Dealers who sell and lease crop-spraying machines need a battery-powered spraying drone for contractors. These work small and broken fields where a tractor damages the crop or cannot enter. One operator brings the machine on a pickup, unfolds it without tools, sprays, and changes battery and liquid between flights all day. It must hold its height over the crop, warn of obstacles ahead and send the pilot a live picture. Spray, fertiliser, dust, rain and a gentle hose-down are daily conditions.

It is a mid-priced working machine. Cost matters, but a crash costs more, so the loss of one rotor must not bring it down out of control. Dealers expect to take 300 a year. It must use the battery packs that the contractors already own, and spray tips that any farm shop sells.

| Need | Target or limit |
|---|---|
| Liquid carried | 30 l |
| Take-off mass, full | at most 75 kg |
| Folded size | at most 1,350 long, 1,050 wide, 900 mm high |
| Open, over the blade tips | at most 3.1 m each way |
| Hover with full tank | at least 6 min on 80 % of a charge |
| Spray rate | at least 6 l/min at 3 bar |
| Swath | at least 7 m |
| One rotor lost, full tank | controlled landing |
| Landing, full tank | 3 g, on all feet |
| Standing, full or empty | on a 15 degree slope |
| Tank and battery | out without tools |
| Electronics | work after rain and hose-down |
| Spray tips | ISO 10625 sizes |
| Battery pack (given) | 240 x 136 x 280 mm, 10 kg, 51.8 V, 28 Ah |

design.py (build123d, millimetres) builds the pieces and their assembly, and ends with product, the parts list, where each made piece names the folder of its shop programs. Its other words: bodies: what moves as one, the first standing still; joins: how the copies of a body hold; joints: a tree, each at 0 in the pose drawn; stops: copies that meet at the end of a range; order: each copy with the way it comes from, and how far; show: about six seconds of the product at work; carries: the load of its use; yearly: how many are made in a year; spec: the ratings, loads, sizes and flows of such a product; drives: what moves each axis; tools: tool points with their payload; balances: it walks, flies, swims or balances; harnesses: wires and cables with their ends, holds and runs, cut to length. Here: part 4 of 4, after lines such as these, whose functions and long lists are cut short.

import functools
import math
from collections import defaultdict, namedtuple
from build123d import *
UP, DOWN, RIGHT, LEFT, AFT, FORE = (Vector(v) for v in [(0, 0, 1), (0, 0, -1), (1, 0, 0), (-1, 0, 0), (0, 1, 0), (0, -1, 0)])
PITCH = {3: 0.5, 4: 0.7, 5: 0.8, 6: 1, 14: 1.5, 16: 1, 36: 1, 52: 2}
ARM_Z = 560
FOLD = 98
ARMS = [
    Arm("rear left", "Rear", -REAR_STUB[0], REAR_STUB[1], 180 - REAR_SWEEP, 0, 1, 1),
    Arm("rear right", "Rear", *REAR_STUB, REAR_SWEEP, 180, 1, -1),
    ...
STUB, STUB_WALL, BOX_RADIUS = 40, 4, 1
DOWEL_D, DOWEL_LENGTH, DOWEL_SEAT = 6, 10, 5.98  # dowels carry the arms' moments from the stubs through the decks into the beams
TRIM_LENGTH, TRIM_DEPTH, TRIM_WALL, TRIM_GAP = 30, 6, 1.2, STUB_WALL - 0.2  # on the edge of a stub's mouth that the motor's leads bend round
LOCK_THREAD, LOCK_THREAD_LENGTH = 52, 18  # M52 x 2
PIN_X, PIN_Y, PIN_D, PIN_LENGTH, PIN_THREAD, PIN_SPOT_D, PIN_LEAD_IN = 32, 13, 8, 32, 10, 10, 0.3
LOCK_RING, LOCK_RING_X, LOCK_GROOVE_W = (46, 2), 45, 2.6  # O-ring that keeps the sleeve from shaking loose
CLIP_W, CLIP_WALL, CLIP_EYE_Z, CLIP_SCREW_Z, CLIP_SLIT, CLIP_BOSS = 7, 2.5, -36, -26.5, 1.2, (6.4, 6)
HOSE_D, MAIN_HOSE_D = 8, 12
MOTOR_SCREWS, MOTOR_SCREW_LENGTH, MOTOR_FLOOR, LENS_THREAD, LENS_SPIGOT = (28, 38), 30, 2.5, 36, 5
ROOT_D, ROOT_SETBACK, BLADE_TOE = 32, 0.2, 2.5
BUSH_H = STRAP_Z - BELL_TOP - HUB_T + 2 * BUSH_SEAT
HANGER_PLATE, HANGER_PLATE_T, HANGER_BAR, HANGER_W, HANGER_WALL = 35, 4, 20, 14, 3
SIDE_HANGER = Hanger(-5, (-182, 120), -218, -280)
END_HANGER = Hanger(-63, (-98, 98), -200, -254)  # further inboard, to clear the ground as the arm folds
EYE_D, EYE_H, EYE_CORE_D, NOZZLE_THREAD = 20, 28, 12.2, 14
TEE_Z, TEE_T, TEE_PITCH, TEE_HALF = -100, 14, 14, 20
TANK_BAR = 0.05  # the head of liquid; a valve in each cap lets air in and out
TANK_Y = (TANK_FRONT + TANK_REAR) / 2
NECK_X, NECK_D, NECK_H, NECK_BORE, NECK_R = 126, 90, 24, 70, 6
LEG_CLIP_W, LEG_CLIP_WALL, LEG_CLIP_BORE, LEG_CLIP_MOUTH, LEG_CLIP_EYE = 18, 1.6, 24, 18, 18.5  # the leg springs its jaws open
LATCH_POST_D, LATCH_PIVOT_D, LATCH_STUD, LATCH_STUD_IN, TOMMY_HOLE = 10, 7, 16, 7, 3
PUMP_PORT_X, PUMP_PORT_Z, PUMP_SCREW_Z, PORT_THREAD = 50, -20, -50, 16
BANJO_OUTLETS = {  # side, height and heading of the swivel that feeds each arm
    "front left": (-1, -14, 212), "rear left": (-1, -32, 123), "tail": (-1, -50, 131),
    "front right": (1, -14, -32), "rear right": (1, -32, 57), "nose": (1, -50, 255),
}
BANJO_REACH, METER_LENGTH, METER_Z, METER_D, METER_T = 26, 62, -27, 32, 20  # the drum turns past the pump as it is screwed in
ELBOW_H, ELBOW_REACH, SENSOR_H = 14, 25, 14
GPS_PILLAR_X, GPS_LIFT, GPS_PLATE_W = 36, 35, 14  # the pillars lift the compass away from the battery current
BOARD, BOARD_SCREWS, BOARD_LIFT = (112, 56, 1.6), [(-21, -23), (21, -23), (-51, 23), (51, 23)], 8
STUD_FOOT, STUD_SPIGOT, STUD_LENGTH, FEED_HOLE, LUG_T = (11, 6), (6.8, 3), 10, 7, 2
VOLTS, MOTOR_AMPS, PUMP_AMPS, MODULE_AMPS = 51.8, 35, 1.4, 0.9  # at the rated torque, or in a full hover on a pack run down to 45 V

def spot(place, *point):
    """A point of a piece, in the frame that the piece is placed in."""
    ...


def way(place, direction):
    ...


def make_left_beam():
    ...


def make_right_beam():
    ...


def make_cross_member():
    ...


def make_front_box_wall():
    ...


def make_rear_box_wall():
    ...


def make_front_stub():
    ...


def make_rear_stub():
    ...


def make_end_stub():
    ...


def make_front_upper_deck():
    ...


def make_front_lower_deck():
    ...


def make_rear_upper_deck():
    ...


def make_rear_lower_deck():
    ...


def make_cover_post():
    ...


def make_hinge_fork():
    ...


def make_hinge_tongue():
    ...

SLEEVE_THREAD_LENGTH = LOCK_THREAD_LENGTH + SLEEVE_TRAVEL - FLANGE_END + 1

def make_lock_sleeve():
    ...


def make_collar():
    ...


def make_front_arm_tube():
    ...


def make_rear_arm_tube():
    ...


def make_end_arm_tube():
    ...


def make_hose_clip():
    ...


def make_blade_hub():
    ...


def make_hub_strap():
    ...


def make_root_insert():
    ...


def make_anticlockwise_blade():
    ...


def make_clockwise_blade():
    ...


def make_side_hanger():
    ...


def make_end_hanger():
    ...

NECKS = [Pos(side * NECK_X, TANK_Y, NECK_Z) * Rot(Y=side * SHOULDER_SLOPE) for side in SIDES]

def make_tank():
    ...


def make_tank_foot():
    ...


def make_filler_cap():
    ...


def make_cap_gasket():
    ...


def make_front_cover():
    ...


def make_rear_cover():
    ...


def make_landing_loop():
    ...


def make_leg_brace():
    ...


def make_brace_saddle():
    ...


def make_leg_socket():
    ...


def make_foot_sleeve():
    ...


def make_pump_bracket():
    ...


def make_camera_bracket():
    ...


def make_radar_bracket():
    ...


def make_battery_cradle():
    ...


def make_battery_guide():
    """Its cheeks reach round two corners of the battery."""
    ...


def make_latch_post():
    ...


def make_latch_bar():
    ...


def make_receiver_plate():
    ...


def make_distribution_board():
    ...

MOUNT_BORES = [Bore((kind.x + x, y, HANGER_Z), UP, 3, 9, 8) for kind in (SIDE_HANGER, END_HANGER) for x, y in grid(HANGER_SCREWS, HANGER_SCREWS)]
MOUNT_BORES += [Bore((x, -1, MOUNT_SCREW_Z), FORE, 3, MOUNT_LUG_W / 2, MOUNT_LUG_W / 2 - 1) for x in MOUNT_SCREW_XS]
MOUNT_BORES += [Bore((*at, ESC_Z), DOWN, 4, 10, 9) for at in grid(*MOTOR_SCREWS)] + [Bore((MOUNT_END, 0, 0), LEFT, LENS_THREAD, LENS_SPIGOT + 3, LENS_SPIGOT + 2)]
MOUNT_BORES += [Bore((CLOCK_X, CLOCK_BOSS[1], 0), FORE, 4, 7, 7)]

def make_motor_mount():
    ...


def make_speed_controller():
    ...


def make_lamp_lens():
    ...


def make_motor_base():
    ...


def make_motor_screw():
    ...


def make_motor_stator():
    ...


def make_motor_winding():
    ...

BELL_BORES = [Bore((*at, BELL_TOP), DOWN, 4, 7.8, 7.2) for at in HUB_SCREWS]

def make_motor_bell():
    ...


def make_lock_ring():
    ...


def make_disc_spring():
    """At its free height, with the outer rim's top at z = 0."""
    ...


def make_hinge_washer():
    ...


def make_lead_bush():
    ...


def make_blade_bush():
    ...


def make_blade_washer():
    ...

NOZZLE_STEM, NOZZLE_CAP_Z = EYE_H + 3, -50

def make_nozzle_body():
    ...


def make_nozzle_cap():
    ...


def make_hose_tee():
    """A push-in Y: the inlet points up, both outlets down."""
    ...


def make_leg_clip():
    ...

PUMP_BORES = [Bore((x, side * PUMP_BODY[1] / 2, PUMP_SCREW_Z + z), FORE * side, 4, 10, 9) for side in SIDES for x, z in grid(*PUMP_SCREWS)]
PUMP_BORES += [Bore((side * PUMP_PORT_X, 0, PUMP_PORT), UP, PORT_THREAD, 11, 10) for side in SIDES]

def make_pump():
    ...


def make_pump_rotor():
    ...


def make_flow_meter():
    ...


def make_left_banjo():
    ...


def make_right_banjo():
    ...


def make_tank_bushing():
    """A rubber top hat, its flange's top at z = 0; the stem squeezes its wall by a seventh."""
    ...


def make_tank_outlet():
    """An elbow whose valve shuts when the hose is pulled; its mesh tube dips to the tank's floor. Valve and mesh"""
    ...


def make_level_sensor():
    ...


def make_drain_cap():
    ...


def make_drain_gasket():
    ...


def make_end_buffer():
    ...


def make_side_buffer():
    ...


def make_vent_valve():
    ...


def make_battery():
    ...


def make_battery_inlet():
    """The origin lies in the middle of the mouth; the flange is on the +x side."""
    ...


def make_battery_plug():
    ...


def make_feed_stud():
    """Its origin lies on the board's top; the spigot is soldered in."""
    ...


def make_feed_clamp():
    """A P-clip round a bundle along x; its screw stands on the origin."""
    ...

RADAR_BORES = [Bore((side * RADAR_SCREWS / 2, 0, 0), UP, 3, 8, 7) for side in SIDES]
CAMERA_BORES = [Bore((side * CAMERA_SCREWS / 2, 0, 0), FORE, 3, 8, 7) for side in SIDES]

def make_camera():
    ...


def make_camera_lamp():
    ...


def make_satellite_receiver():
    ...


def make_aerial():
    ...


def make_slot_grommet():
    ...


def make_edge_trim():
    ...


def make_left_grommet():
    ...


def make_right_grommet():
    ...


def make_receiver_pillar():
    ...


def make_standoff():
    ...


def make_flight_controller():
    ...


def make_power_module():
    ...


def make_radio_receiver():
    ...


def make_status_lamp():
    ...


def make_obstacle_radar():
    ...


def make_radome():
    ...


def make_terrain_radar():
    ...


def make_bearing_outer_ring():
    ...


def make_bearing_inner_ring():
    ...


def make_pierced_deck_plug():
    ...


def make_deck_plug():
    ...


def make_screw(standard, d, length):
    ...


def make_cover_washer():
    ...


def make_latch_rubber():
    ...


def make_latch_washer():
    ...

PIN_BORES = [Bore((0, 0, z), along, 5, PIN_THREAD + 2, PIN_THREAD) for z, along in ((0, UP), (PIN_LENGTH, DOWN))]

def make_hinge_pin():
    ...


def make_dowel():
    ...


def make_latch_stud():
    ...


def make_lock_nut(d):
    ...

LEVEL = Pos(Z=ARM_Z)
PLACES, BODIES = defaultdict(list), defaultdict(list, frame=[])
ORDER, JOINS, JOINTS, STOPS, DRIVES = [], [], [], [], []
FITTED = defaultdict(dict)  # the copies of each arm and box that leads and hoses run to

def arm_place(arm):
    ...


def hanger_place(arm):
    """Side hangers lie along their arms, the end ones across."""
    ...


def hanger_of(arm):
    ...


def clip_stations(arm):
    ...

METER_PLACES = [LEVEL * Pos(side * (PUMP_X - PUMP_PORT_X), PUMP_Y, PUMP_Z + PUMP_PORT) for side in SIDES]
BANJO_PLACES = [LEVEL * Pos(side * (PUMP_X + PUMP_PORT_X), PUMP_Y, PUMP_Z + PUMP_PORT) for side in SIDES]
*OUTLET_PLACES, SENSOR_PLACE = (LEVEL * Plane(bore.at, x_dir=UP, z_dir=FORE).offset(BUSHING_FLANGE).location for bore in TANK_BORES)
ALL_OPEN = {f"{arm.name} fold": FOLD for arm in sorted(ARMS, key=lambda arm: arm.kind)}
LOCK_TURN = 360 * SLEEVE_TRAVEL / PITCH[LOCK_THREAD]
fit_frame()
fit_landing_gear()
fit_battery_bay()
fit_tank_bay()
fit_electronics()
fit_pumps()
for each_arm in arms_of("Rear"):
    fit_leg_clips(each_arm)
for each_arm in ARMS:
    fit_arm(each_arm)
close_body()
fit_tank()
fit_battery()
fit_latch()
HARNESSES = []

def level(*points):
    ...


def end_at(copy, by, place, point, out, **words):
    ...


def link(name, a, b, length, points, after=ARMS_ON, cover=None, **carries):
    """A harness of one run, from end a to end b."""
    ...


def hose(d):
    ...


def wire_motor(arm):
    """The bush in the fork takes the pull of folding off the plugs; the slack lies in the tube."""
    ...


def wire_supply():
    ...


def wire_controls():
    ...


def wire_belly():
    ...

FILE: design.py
def plumb_arm(arm):
    side, z, heading = BANJO_OUTLETS[arm.name]
    fitted, place, fork, kind = FITTED[arm], arm_place(arm), hanger_place(arm), hanger_of(arm)
    swivel = end_at("Left banjo-1" if side < 0 else "Right banjo-1", "fitting", BANJO_PLACES[side > 0] * Rot(Z=heading), (BANJO_REACH, 0, z), RIGHT)
    stations = clip_stations(arm)
    holds = {clip: {"by": clip, "at": spot(place, x, 0, CLIP_EYE_Z), "along": way(place, RIGHT)} for clip, x in zip(fitted["clips"], stations)}
    run = ["a"]
    if arm.y > 0:
        last = swivel["at"]
        for name, (clip, seat) in zip(("front", "rear"), fitted["leg clips"]):
            holds[name] = {"by": clip, "at": spot(seat, LEG_CLIP_EYE, 0), "along": way(seat, AFT * side)}
            run += [round((holds[name]["at"] - last).length * 1.012 + 0.8), name]
            last = holds[name]["at"]
    length, points = HOSE_LOOPS[arm.name.split()[0]]
    run += [length, *level(*((side * x, y, z) for x, y, z in points)), fitted["clips"][0]]
    for clip in fitted["clips"][1:]:
        run += [stations[1] - stations[0] + 1, clip]
    run += [TEE_HOSES[kind], "b"]
    tee_y = (HANGER_W + TEE_T) / 2
    HARNESSES.append({"name": f"{arm.name} hose", "ends": {"a": swivel, "b": end_at(fitted["tee"], "fitting", fork, (0, tee_y, TEE_Z + TEE_HALF), UP)},
                      "holds": holds, "runs": [run], "cables": hose(HOSE_D)})
    for k, (x, nozzle) in enumerate(zip(kind.eyes, fitted["nozzles"]), 1):
        link(f"{arm.name} nozzle {k}", end_at(fitted["tee"], "fitting", fork, (math.copysign(TEE_PITCH / 2, x), tee_y, TEE_Z - TEE_HALF), DOWN),
             end_at(nozzle, "fitting", fork, (x, 0, kind.bottom + NOZZLE_STEM), UP), NOZZLE_HOSES[kind][k - 1], [], cables=hose(HOSE_D))


def plumb_pumps():
    for k, (hand, outlet, meter) in enumerate(zip(("left", "right"), OUTLET_PLACES, METER_PLACES), 1):
        link(f"{hand} suction", end_at(f"Tank outlet-{k}", "fitting", outlet, (ELBOW_REACH, 0, ELBOW_H), RIGHT),
             end_at(f"Flow meter-{k}", "fitting", meter, (0, 0, -METER_LENGTH), DOWN), 156, [], "@tank", cables=hose(MAIN_HOSE_D))


# Free lengths, and the points along which each hose's loop is led past its fold
MOTOR_LEADS = {"Front": (676, 212, 285), "Rear": (747, 133, 202), "End": (583, 52, 122)}  # trunk, power tail, signal tail
FEEDS = {  # length and way to the clamp, the way in which the lugs leave their studs, and the two tails
    "Front": (511, [(-183, 93, -76), (-150, 40, -76), (-150, -10, 0), (-150, -280, 2), (-128, -304, 0)], LEFT, (45, 60)),
    "Rear": (390, [(-174, 118, -82), (-152, 128, -62), (-150, 160, -14), (-150, 200, 0), (-150, 240, 0), (-135, 280, 0)], AFT, (121, 93)),
}
BELLY_LEADS = {  # length and way inside the box, then outside
    "left pump": (140, (5, -322, 14), 130, []),
    "right pump": (102, (45, -322, 14), 130, []),
    "left flow meter": (125, (-22, -312, 14), 115, []),
    "right flow meter": (120, (44, -302, 14), 115, []),
    "obstacle radar": (140, (-14, -316, 14), 315, [(-42, -362, -70)]),
    "camera": (130, (66, -304, 10), 61, []),
    "level sensor": (145, (4, -308, 15), 310, [(-20, -340, -130), (0, -290, -250)]),
}
TEE_HOSES = {SIDE_HANGER: 182, END_HANGER: 167}
NOZZLE_HOSES = {SIDE_HANGER: (243, 184), END_HANGER: (150, 150)}
HOSE_LOOPS = {"front": (350, [(250, -366, -75), (330, -365, -50)]), "rear": (375, [(180, 340, -85), (235, 385, -55)]),
              "nose": (350, [(105, -425, -110), (48, -440, -100)]), "tail": (490, [(150, 380, -105), (60, 460, -90)])}

for each_arm in ARMS:
    wire_motor(each_arm)
    plumb_arm(each_arm)
wire_supply()
wire_controls()
wire_belly()
plumb_pumps()


# ---------------------------------------------------------------- the product

def copies(piece, shape):
    return [place * shape for place in PLACES[piece]]


def threads_of(bores):
    return [{"male": False, "d": b.d, "pitch": PITCH[b.d], "from": Vector(b.at), "to": Vector(b.at) + b.along * b.thread} for b in bores if b.thread]


def thread(d, start, end, male=True):
    return {"male": male, "d": d, "pitch": PITCH[d], "from": start, "to": end}


def made(material, finish, *pieces, **words):
    return {piece: {"folder": piece.lower().replace(" ", "_"), "material": material, "finish": finish, **words} for piece in pieces}


def bought(name, material, finish, grams, **words):
    return {"bought": name, "material": material, "finish": finish, "grams": grams, **words}


BLACK, MATT, YELLOW, CARBON = "#141416 paint", "#18181a plastic", "#f2e300 plastic", "#1d1d20 plastic"
ANODISED = "#141416 anodised"
POWER_UNIT = "brushless outrunner motor 9616, 100 KV, 14S, with 80 A FOC controller and 40 mm tube mount, IPX6"
PUMP_UNIT = "brushless diaphragm pump motor unit 52 V 60 W, 5 l/min, with driver"
NOZZLE = "flat-fan pressure nozzle 110-015 with anti-drip bleed valve, 8 mm push-in"
STANDARDS = {"Cap screw": "ISO4762", "Button screw": "ISO7380", "Tapping screw": "TAPPING", "Lock nut": "ISO10511"}

if __name__ == "__main__":
    assembly = Compound(children=[
        *copies("Left beam", make_left_beam()),  # Left beam
        *copies("Cross member", make_cross_member()),  # Cross member
        *copies("Right beam", make_right_beam()),  # Right beam
        *copies("Slot grommet", make_slot_grommet()),  # Slot grommet
        *copies("Front lower deck", make_front_lower_deck()),  # Front lower deck
        *copies("Front stub", make_front_stub()),  # Front stub
        *copies("Hinge fork", make_hinge_fork()),  # Hinge fork
        *copies("End stub", make_end_stub()),  # End stub
        *copies("Cover post", make_cover_post()),  # Cover post
        *copies("Pump bracket", make_pump_bracket()),  # Pump bracket
        *copies("Camera bracket", make_camera_bracket()),  # Camera bracket
        *copies("Left grommet", make_left_grommet()),  # Left grommet
        *copies("Right grommet", make_right_grommet()),  # Right grommet
        *copies("Dowel", make_dowel()),  # Dowel
        *copies("Lead bush", make_lead_bush()),  # Lead bush
        *copies("Edge trim", make_edge_trim()),  # Edge trim
        *copies("Front box wall", make_front_box_wall()),  # Front box wall
        *copies("Rear box wall", make_rear_box_wall()),  # Rear box wall
        *copies("Rear lower deck", make_rear_lower_deck()),  # Rear lower deck
        *copies("Rear stub", make_rear_stub()),  # Rear stub
        *copies("Leg socket", make_leg_socket()),  # Leg socket
        *copies("Landing loop", make_landing_loop()),  # Landing loop
        *copies("Foot sleeve", make_foot_sleeve()),  # Foot sleeve
        *copies("Brace saddle", make_brace_saddle()),  # Brace saddle
        *copies("Leg brace", make_leg_brace()),  # Leg brace
        *copies("Battery cradle", make_battery_cradle()),  # Battery cradle
        *copies("Battery guide", make_battery_guide()),  # Battery guide
        *copies("Battery inlet", make_battery_inlet()),  # Battery inlet
        *copies("End buffer", make_end_buffer()),  # End buffer
        *copies("Side buffer", make_side_buffer()),  # Side buffer
        *copies("Latch stud", make_latch_stud()),  # Latch stud
        *copies("Latch post", make_latch_post()),  # Latch post
        *copies("Standoff", make_standoff()),  # Standoff
        *copies("Distribution board", make_distribution_board()),  # Distribution board
        *copies("Feed stud", make_feed_stud()),  # Feed stud
        *copies("Feed clamp", make_feed_clamp()),  # Feed clamp
        *copies("Flight controller", make_flight_controller()),  # Flight controller
        *copies("Power module", make_power_module()),  # Power module
        *copies("Radio receiver", make_radio_receiver()),  # Radio receiver
        *copies("Status lamp", make_status_lamp()),  # Status lamp
        *copies("Aerial", make_aerial()),  # Aerial

        *copies("Camera", make_camera()),  # Camera
        *copies("Camera lamp", make_camera_lamp()),  # Camera lamp
        *copies("Radar bracket", make_radar_bracket()),  # Radar bracket
        *copies("Obstacle radar", make_obstacle_radar()),  # Obstacle radar
        *copies("Radome", make_radome()),  # Radome
        *copies("Terrain radar", make_terrain_radar()),  # Terrain radar
        *copies("Pump", make_pump()),  # Pump
        *copies("Pump rotor", make_pump_rotor()),  # Pump rotor
        *copies("Flow meter", make_flow_meter()),  # Flow meter
        *copies("Left banjo", make_left_banjo()),  # Left banjo
        *copies("Right banjo", make_right_banjo()),  # Right banjo
        *copies("Leg clip", make_leg_clip()),  # Leg clip
        *copies("Hinge tongue", make_hinge_tongue()),  # Hinge tongue
        *copies("Lock ring", make_lock_ring()),  # Lock ring
        *copies("Hinge washer", make_hinge_washer()),  # Hinge washer
        *copies("Lock sleeve", make_lock_sleeve()),  # Lock sleeve
        *copies("Collar", make_collar()),  # Collar
        *copies("Rear arm tube", make_rear_arm_tube()),  # Rear arm tube
        *copies("Hose clip", make_hose_clip()),  # Hose clip
        *copies("Motor mount", make_motor_mount()),  # Motor mount
        *copies("Speed controller", make_speed_controller()),  # Speed controller
        *copies("Motor base", make_motor_base()),  # Motor base
        *copies("Motor stator", make_motor_stator()),  # Motor stator
        *copies("Motor winding", make_motor_winding()),  # Motor winding
        *copies("Motor bell", make_motor_bell()),  # Motor bell
        *copies("Lamp lens", make_lamp_lens()),  # Lamp lens
        *copies("Motor screw", make_motor_screw()),  # Motor screw
        *copies("Bearing outer ring", make_bearing_outer_ring()),  # Bearing outer ring
        *copies("Bearing inner ring", make_bearing_inner_ring()),  # Bearing inner ring
        *copies("Side hanger", make_side_hanger()),  # Side hanger
        *copies("Hose tee", make_hose_tee()),  # Hose tee
        *copies("Nozzle body", make_nozzle_body()),  # Nozzle body
        *copies("Nozzle cap", make_nozzle_cap()),  # Nozzle cap
        *copies("Blade hub", make_blade_hub()),  # Blade hub
        *copies("Blade bush", make_blade_bush()),  # Blade bush
        *copies("Blade washer", make_blade_washer()),  # Blade washer
        *copies("Anticlockwise blade", make_anticlockwise_blade()),  # Anticlockwise blade
        *copies("Root insert", make_root_insert()),  # Root insert
        *copies("Disc spring", make_disc_spring()),  # Disc spring
        *copies("Hub strap", make_hub_strap()),  # Hub strap
        *copies("Hinge pin", make_hinge_pin()),  # Hinge pin
        *copies("Front arm tube", make_front_arm_tube()),  # Front arm tube
        *copies("Clockwise blade", make_clockwise_blade()),  # Clockwise blade
        *copies("End arm tube", make_end_arm_tube()),  # End arm tube
        *copies("End hanger", make_end_hanger()),  # End hanger
        *copies("Front upper deck", make_front_upper_deck()),  # Front upper deck
        *copies("Receiver pillar", make_receiver_pillar()),  # Receiver pillar
        *copies("Receiver plate", make_receiver_plate()),  # Receiver plate
        *copies("Pierced deck plug", make_pierced_deck_plug()),  # Pierced deck plug
        *copies("Deck plug", make_deck_plug()),  # Deck plug
        *copies("Satellite receiver", make_satellite_receiver()),  # Satellite receiver
        *copies("Front cover", make_front_cover()),  # Front cover
        *copies("Cover washer", make_cover_washer()),  # Cover washer
        *copies("Rear upper deck", make_rear_upper_deck()),  # Rear upper deck
        *copies("Rear cover", make_rear_cover()),  # Rear cover
        *copies("Tank", make_tank()),  # Tank
        *copies("Tank foot", make_tank_foot()),  # Tank foot
        *copies("Cap gasket", make_cap_gasket()),  # Cap gasket
        *copies("Filler cap", make_filler_cap()),  # Filler cap
        *copies("Vent valve", make_vent_valve()),  # Vent valve
        *copies("Drain cap", make_drain_cap()),  # Drain cap
        *copies("Drain gasket", make_drain_gasket()),  # Drain gasket
        *copies("Tank bushing", make_tank_bushing()),  # Tank bushing
        *copies("Tank outlet", make_tank_outlet()),  # Tank outlet
        *copies("Level sensor", make_level_sensor()),  # Level sensor
        *copies("Battery", make_battery()),  # Battery
        *copies("Battery plug", make_battery_plug()),  # Battery plug
        *copies("Latch bar", make_latch_bar()),  # Latch bar
        *copies("Latch rubber", make_latch_rubber()),  # Latch rubber
        *copies("Latch washer", make_latch_washer()),  # Latch washer
        *copies("Button screw M3x8", make_screw("ISO7380", 3, 8)),  # Button screw M3x8
        *copies("Button screw M4x8", make_screw("ISO7380", 4, 8)),  # Button screw M4x8
        *copies("Button screw M4x10", make_screw("ISO7380", 4, 10)),  # Button screw M4x10
        *copies("Button screw M4x12", make_screw("ISO7380", 4, 12)),  # Button screw M4x12
        *copies("Button screw M4x16", make_screw("ISO7380", 4, 16)),  # Button screw M4x16
        *copies("Button screw M4x25", make_screw("ISO7380", 4, 25)),  # Button screw M4x25
        *copies("Button screw M4x30", make_screw("ISO7380", 4, 30)),  # Button screw M4x30
        *copies("Button screw M4x40", make_screw("ISO7380", 4, 40)),  # Button screw M4x40
        *copies("Button screw M5x8", make_screw("ISO7380", 5, 8)),  # Button screw M5x8
        *copies("Button screw M6x30", make_screw("ISO7380", 6, 30)),  # Button screw M6x30
        *copies("Cap screw M3x5", make_screw("ISO4762", 3, 5)),  # Cap screw M3x5
        *copies("Cap screw M3x6", make_screw("ISO4762", 3, 6)),  # Cap screw M3x6
        *copies("Cap screw M3x8", make_screw("ISO4762", 3, 8)),  # Cap screw M3x8
        *copies("Cap screw M3x10", make_screw("ISO4762", 3, 10)),  # Cap screw M3x10
        *copies("Cap screw M3x16", make_screw("ISO4762", 3, 16)),  # Cap screw M3x16
        *copies("Cap screw M4x10", make_screw("ISO4762", 4, 10)),  # Cap screw M4x10
        *copies("Cap screw M4x12", make_screw("ISO4762", 4, 12)),  # Cap screw M4x12
        *copies("Cap screw M5x60", make_screw("ISO4762", 5, 60)),  # Cap screw M5x60
        *copies("Tapping screw 2.9x9.5", make_screw("TAPPING", 2.9, 9.5)),  # Tapping screw 2.9x9.5
        *copies("Tapping screw 2.9x16", make_screw("TAPPING", 2.9, 16)),  # Tapping screw 2.9x16
        *copies("Lock nut M4", make_lock_nut(4)),  # Lock nut M4
        *copies("Lock nut M5", make_lock_nut(5)),  # Lock nut M5
    ])

product = {
    "name": "Six-rotor crop sprayer, 30 l",
    "yearly": 300,
    "pieces": {
        **made("aluminium 6063-T6", ANODISED, "Left beam", "Right beam", "Cross member", "Front box wall", "Rear box wall", "Brace saddle", "Collar"),
        **made("aluminium 6061-T6", ANODISED, "Front stub", "Rear stub", "End stub", "Cover post", "Hinge tongue", "Leg socket", "Landing loop",
               "Leg brace", "Latch post", "Root insert"),
        **made("stainless steel 304", "stainless steel", "Latch bar"),
        **made("aluminium 6061-T6", ANODISED, "Hinge fork", threads=[thread(LOCK_THREAD, (0, 0, 0), (LOCK_THREAD_LENGTH, 0, 0))]),
        **made("aluminium 7075-T6", ANODISED, "Blade hub", "Hub strap"),
        **made("aluminium 5052-H32", ANODISED, "Pump bracket", "Camera bracket", "Radar bracket", "Battery cradle", "Receiver plate"),
        **made("phenolic laminate", CARBON, "Front upper deck", "Front lower deck", "Rear upper deck", "Rear lower deck"),
        **made("glass-epoxy laminate (FR4)", CARBON, "Front arm tube", "Rear arm tube", "End arm tube"),  # most fibres lengthwise
        **made("PA6-GF30", "#3a3a3d plastic", "Anticlockwise blade", "Clockwise blade"),
        **made("PA6-GF30", MATT, "Side hanger", "End hanger"),
        **made("PA6-GF30", MATT, "Lock sleeve", threads=[thread(LOCK_THREAD, (0, 0, 0), (0, 0, SLEEVE_THREAD_LENGTH), male=False)]),
        **made("PA6", MATT, "Hose clip"),
        **made("acetal (POM)", MATT, "Battery guide"),
        **made("ASA", YELLOW, "Front cover", "Rear cover"),
        **made("HDPE", "#ececec plastic", "Tank"),
        **made("HDPE", MATT, "Tank foot"),
        **made("PP", MATT, "Filler cap"),
        **made("rubber EPDM", "black rubber", "Cap gasket", "Foot sleeve"),
        "Motor mount": bought(POWER_UNIT, "aluminium", BLACK, 210, threads=threads_of(MOUNT_BORES)),
        "Speed controller": bought(POWER_UNIT, "aluminium", BLACK, 190),
        "Lamp lens": bought(POWER_UNIT, "PC", "#dedcd0 plastic", 15, threads=[thread(LENS_THREAD, (0, 0, 0), (-LENS_SPIGOT, 0, 0))]),
        "Motor screw": bought(POWER_UNIT, "steel", "stainless steel", 3.5, threads=[thread(4, (0, 0, -10), (0, 0, -MOTOR_SCREW_LENGTH))]),
        "Motor base": bought(POWER_UNIT, "aluminium", BLACK, 95),
        "Motor stator": bought(POWER_UNIT, "steel", "steel", 300),
        "Motor winding": bought(POWER_UNIT, "copper", "copper", 160),
        "Motor bell": bought(POWER_UNIT, "steel", BLACK, 260, threads=threads_of(BELL_BORES)),
        "Bearing outer ring": bought(POWER_UNIT, "steel", "steel", 15),
        "Bearing inner ring": bought(POWER_UNIT, "steel", "steel", 7),
        "Blade bush": bought(f"ground spacer sleeve 10 f7 x 6.2 x {BUSH_H}, stainless", "stainless steel 304", "stainless steel", 7.6),
        "Blade washer": bought("nylon thrust washer 10.2 x 25 x 1", "PA6", MATT, 0.5),
        "Disc spring": bought("disc spring washer DIN 2093 C20, 20 x 10.2 x 0.5", "stainless spring steel 301", "stainless steel", 0.9, flexible=True),
        "Hinge washer": bought("polyurethane rubber washer 10 x 16 x 2.5, 95 Shore A", "TPU", "black rubber", 0.4),
        "Lead bush": bought("slit rubber cable bush for a 24 mm bore and a 10 mm bundle", "rubber EPDM", "black rubber", 5.5),
        "Edge trim": bought(f"clip-on rubber edge trim for a 4 mm panel, {TRIM_LENGTH} long", "rubber EPDM", "black rubber", 0.8),
        "Lock ring": {"bought": "ORING {}x{}".format(*LOCK_RING), "material": "rubber NBR"},
        "Hinge pin": bought(f"hardened pivot shaft {PIN_D} f7 x {PIN_LENGTH}, both ends tapped M5", "stainless steel 420", "stainless steel", 9,
                            threads=threads_of(PIN_BORES)),
        "Dowel": {"bought": f"ISO2338 {DOWEL_D}x{DOWEL_LENGTH}", "finish": "stainless steel"},
        "Latch stud": bought(f"threaded stud DIN 976 M4 x {LATCH_STUD}", "stainless steel 304", "stainless steel", 1.3,
                             threads=[thread(4, (0, 0, 0), (0, 0, LATCH_STUD))]),
        "Latch rubber": bought("EPDM washer 7 x 12 x 2", "rubber EPDM", "black rubber", 0.2),
        "Latch washer": bought("large washer DIN 9021, 4.3 x 12 x 1", "stainless steel 304", "stainless steel", 0.8),
        "End buffer": bought("self-adhesive rubber buffer 15 x 8.6", "rubber EPDM", "black rubber", 1.5),
        "Side buffer": bought("self-adhesive rubber buffer 10 x 3.2", "rubber EPDM", "black rubber", 0.3),
        "Drain cap": bought("canister cap S60 x 6 with gasket", "HDPE", MATT, 26),
        "Drain gasket": bought("canister cap S60 x 6 with gasket", "rubber EPDM", "black rubber", 3.5),
        "Nozzle body": bought(NOZZLE, "acetal (POM)", MATT, 32, threads=[thread(NOZZLE_THREAD, (0, 0, 0), (0, 0, EYE_H - 3))]),
        "Nozzle cap": bought(NOZZLE, "acetal (POM)", "#f0bf0a plastic", 8),
        "Hose tee": bought("push-in Y fitting, 8 mm tube, with fixing hole", "acetal (POM)", MATT, 11),
        "Leg clip": bought("snap-on tube clip 25 mm with a swivel eye for 8 mm hose", "PA6", MATT, 2.4, flexible=True),
        "Pump": bought(PUMP_UNIT, "PA6-GF30", MATT, 290, threads=threads_of(PUMP_BORES)),
        "Pump rotor": bought(PUMP_UNIT, "steel", "steel", 100),
        "Flow meter": bought("Hall flow meter 0.2 to 6 l/min, 5 V, 12 mm push-in", "acetal (POM)", "#dcdcdc plastic", 45,
                             threads=[thread(PORT_THREAD, (0, 0, 0), (0, 0, 8))]),
        **{f"{hand} banjo": bought("triple push-in banjo fitting, 8 mm tube", "acetal (POM)", MATT, 45,
                                   threads=[thread(PORT_THREAD, (0, 0, 0), (0, 0, 8))]) for hand in ("Left", "Right")},
        "Tank bushing": bought("top-hat tank grommet for a 22 mm hole and a 16 mm stem", "rubber FKM", "black rubber", 4),
        "Tank outlet": bought("barbed tank elbow, 16 mm stem, self-sealing 12 mm push-in, with 80 mesh strainer tube", "stainless steel 304",
                              "stainless steel", 70),
        "Level sensor": bought("optical liquid level sensor, 16 mm barbed stem, 5 V", "PPSU", MATT, 10),
        "Vent valve": bought("two-way vent and pressure relief valve, 20 mbar, for an 8 mm hole", "rubber FKM", "black rubber", 1),
        "Battery": bought("hard-cased lithium battery pack 14S 51.8 V 28 Ah with BMS protection, thermistor and CAN", "PC-ABS", "#a9abae plastic", 10000),
        "Battery inlet": bought("anti-spark battery socket 300 A, 500 A peak, 2 signal pins, flanged, with leads", "PA6", MATT, 110),
        "Battery plug": bought("anti-spark battery plug 300 A, 500 A peak, 2 signal pins", "PA6", "#e8b414 plastic", 95),
        "Feed stud": bought("solder-in power terminal 150 A with M5 stud, tinned", "brass", "tin", 7,
                            threads=[thread(5, (0, 0, STUD_FOOT[1]), (0, 0, STUD_FOOT[1] + STUD_LENGTH))]),
        "Feed clamp": bought("nylon P-clip for a 17.5 mm bundle", "PA6", MATT, 1.7),
        "Receiver pillar": bought(f"aluminium pillar, {GPS_LIFT} long, tapped M3 right through", "aluminium", "#b01c1c anodised", 1.9,
                                  threads=[thread(3, (0, 0, 0), (0, 0, GPS_LIFT), male=False)]),
        "Flight controller": bought("agricultural flight controller with IMU and barometer, 5 V 5 W, IP65", "aluminium", "#3b3d42 paint", 87),
        "Power module": bought("power module 14S to 5 V and 12 V, 40 W, with voltage sense output", "aluminium", "#3b3d42 paint", 41),
        "Radio receiver": bought("2.4 GHz control and video receiver 12 V 4 W", "aluminium", "#3b3d42 paint", 45),
        "Status lamp": bought("LED status lamp module 12 to 60 V 1 W", "PC", "#d83a20 plastic", 13),
        "Satellite receiver": bought("GNSS receiver with compass 5 V", "ASA", "white plastic", 45),
        "Aerial": bought("2.4 GHz whip aerial, M6 stud", "TPE", MATT, 12, threads=[thread(6, (0, 0, 0), (0, 0, -STUB_WALL - 1))]),
        "Camera": bought("FPV camera with two LED lamps 12 V 6 W", "aluminium", BLACK, 70, threads=threads_of(CAMERA_BORES)),
        "Camera lamp": bought("FPV camera with two LED lamps 12 V 6 W", "PC", "#e9e7d8 plastic", 2),
        "Obstacle radar": bought("24 GHz obstacle radar 5 V 2 W, CAN", "aluminium", BLACK, 95, threads=threads_of(RADAR_BORES)),
        "Radome": bought("24 GHz obstacle radar 5 V 2 W, CAN", "PC", "#96969a plastic", 10),
        "Terrain radar": bought("24 GHz terrain radar 5 V 2 W, CAN", "aluminium", BLACK, 85, threads=threads_of(RADAR_BORES)),
        **{f"{hand} grommet": bought(f"slit rubber grommet for a 25 mm hole, {ways} leads, 3 mm panel", "rubber", "black rubber", 4, flexible=True)
           for hand, ways in (("Left", 4), ("Right", 3))},
        "Slot grommet": bought("rubber grommet, oval, for a 56 x 20 slot, 4 mm panel", "rubber", "black rubber", 3, flexible=True),
        "Deck plug": bought("rubber grommet, blind, for a 40 mm hole, 3 mm panel", "rubber", "black rubber", 7, flexible=True),
        "Pierced deck plug": bought("rubber membrane grommet for a 40 mm hole, 3 mm panel", "rubber", "black rubber", 7, flexible=True),
        "Cover washer": bought("EPDM washer 3.1 x 7 x 1", "rubber EPDM", "black rubber", 0.05),
        "Standoff": bought(f"brass board pillar, {BOARD_LIFT} long, tapped M3 right through", "brass", "brass", 1.3,
                           threads=[thread(3, (0, 0, 0), (0, 0, BOARD_LIFT), male=False)]),
        **made("FR4", "green plastic", "Distribution board"),
        # Every screw in a metal thread is set with thread locker; those in the box tubes' walls are tightened to 1 N m.
        **{piece: {"bought": piece.replace(kind, standard), "finish": "stainless steel"} for kind, standard in STANDARDS.items()
           for piece in PLACES if piece.startswith(kind)},
    },
    "bodies": BODIES,
    "joins": JOINS,
    "joints": JOINTS,
    "stops": STOPS,
    "drives": DRIVES,
    "balances": True,
    "tools": [{"on": "Tank-1", "at": [0, TANK_Y, ARM_Z - 50], "payload_kg": 30}],
    "carries": [{"on": ["Tank-1"], "newtons": 295}],
    "harnesses": HARNESSES,
    "order": ORDER,
    "show": [
        {"move": {name: FOLD for name in ALL_OPEN if not name.startswith("rear")}, "seconds": 1.2},
        {"move": {name: FOLD for name in ALL_OPEN if name.startswith("rear")}, "seconds": 1},
        {"move": {f"{arm.name} lock": LOCK_TURN for arm in ARMS}, "seconds": 0.8},
        {"move": {f"{arm.name} blade {k}": 90 + BLADE_TOE for arm in ARMS for k in (1, 2)}, "seconds": 0.8},
        {"move": {drive["joint"]: 1440 for drive in DRIVES}, "seconds": 2.5, "steady": True},
    ],
    # An estimate: 26.4 kg dry and a 10 kg battery; the tank is empty
    "spec": {"grams": 36400, "volts": VOLTS, "loads": [{"in": "Tank-1", "bar": TANK_BAR}],
             "flows": [{"of": "water", "bar": TANK_BAR, "in": spot(LEVEL * neck, 0, 0, NECK_H / 2), "out": spot(outlet, ELBOW_REACH - 2, 0, ELBOW_H)}
                       for neck, outlet in zip(NECKS, OUTLET_PLACES)]},
}
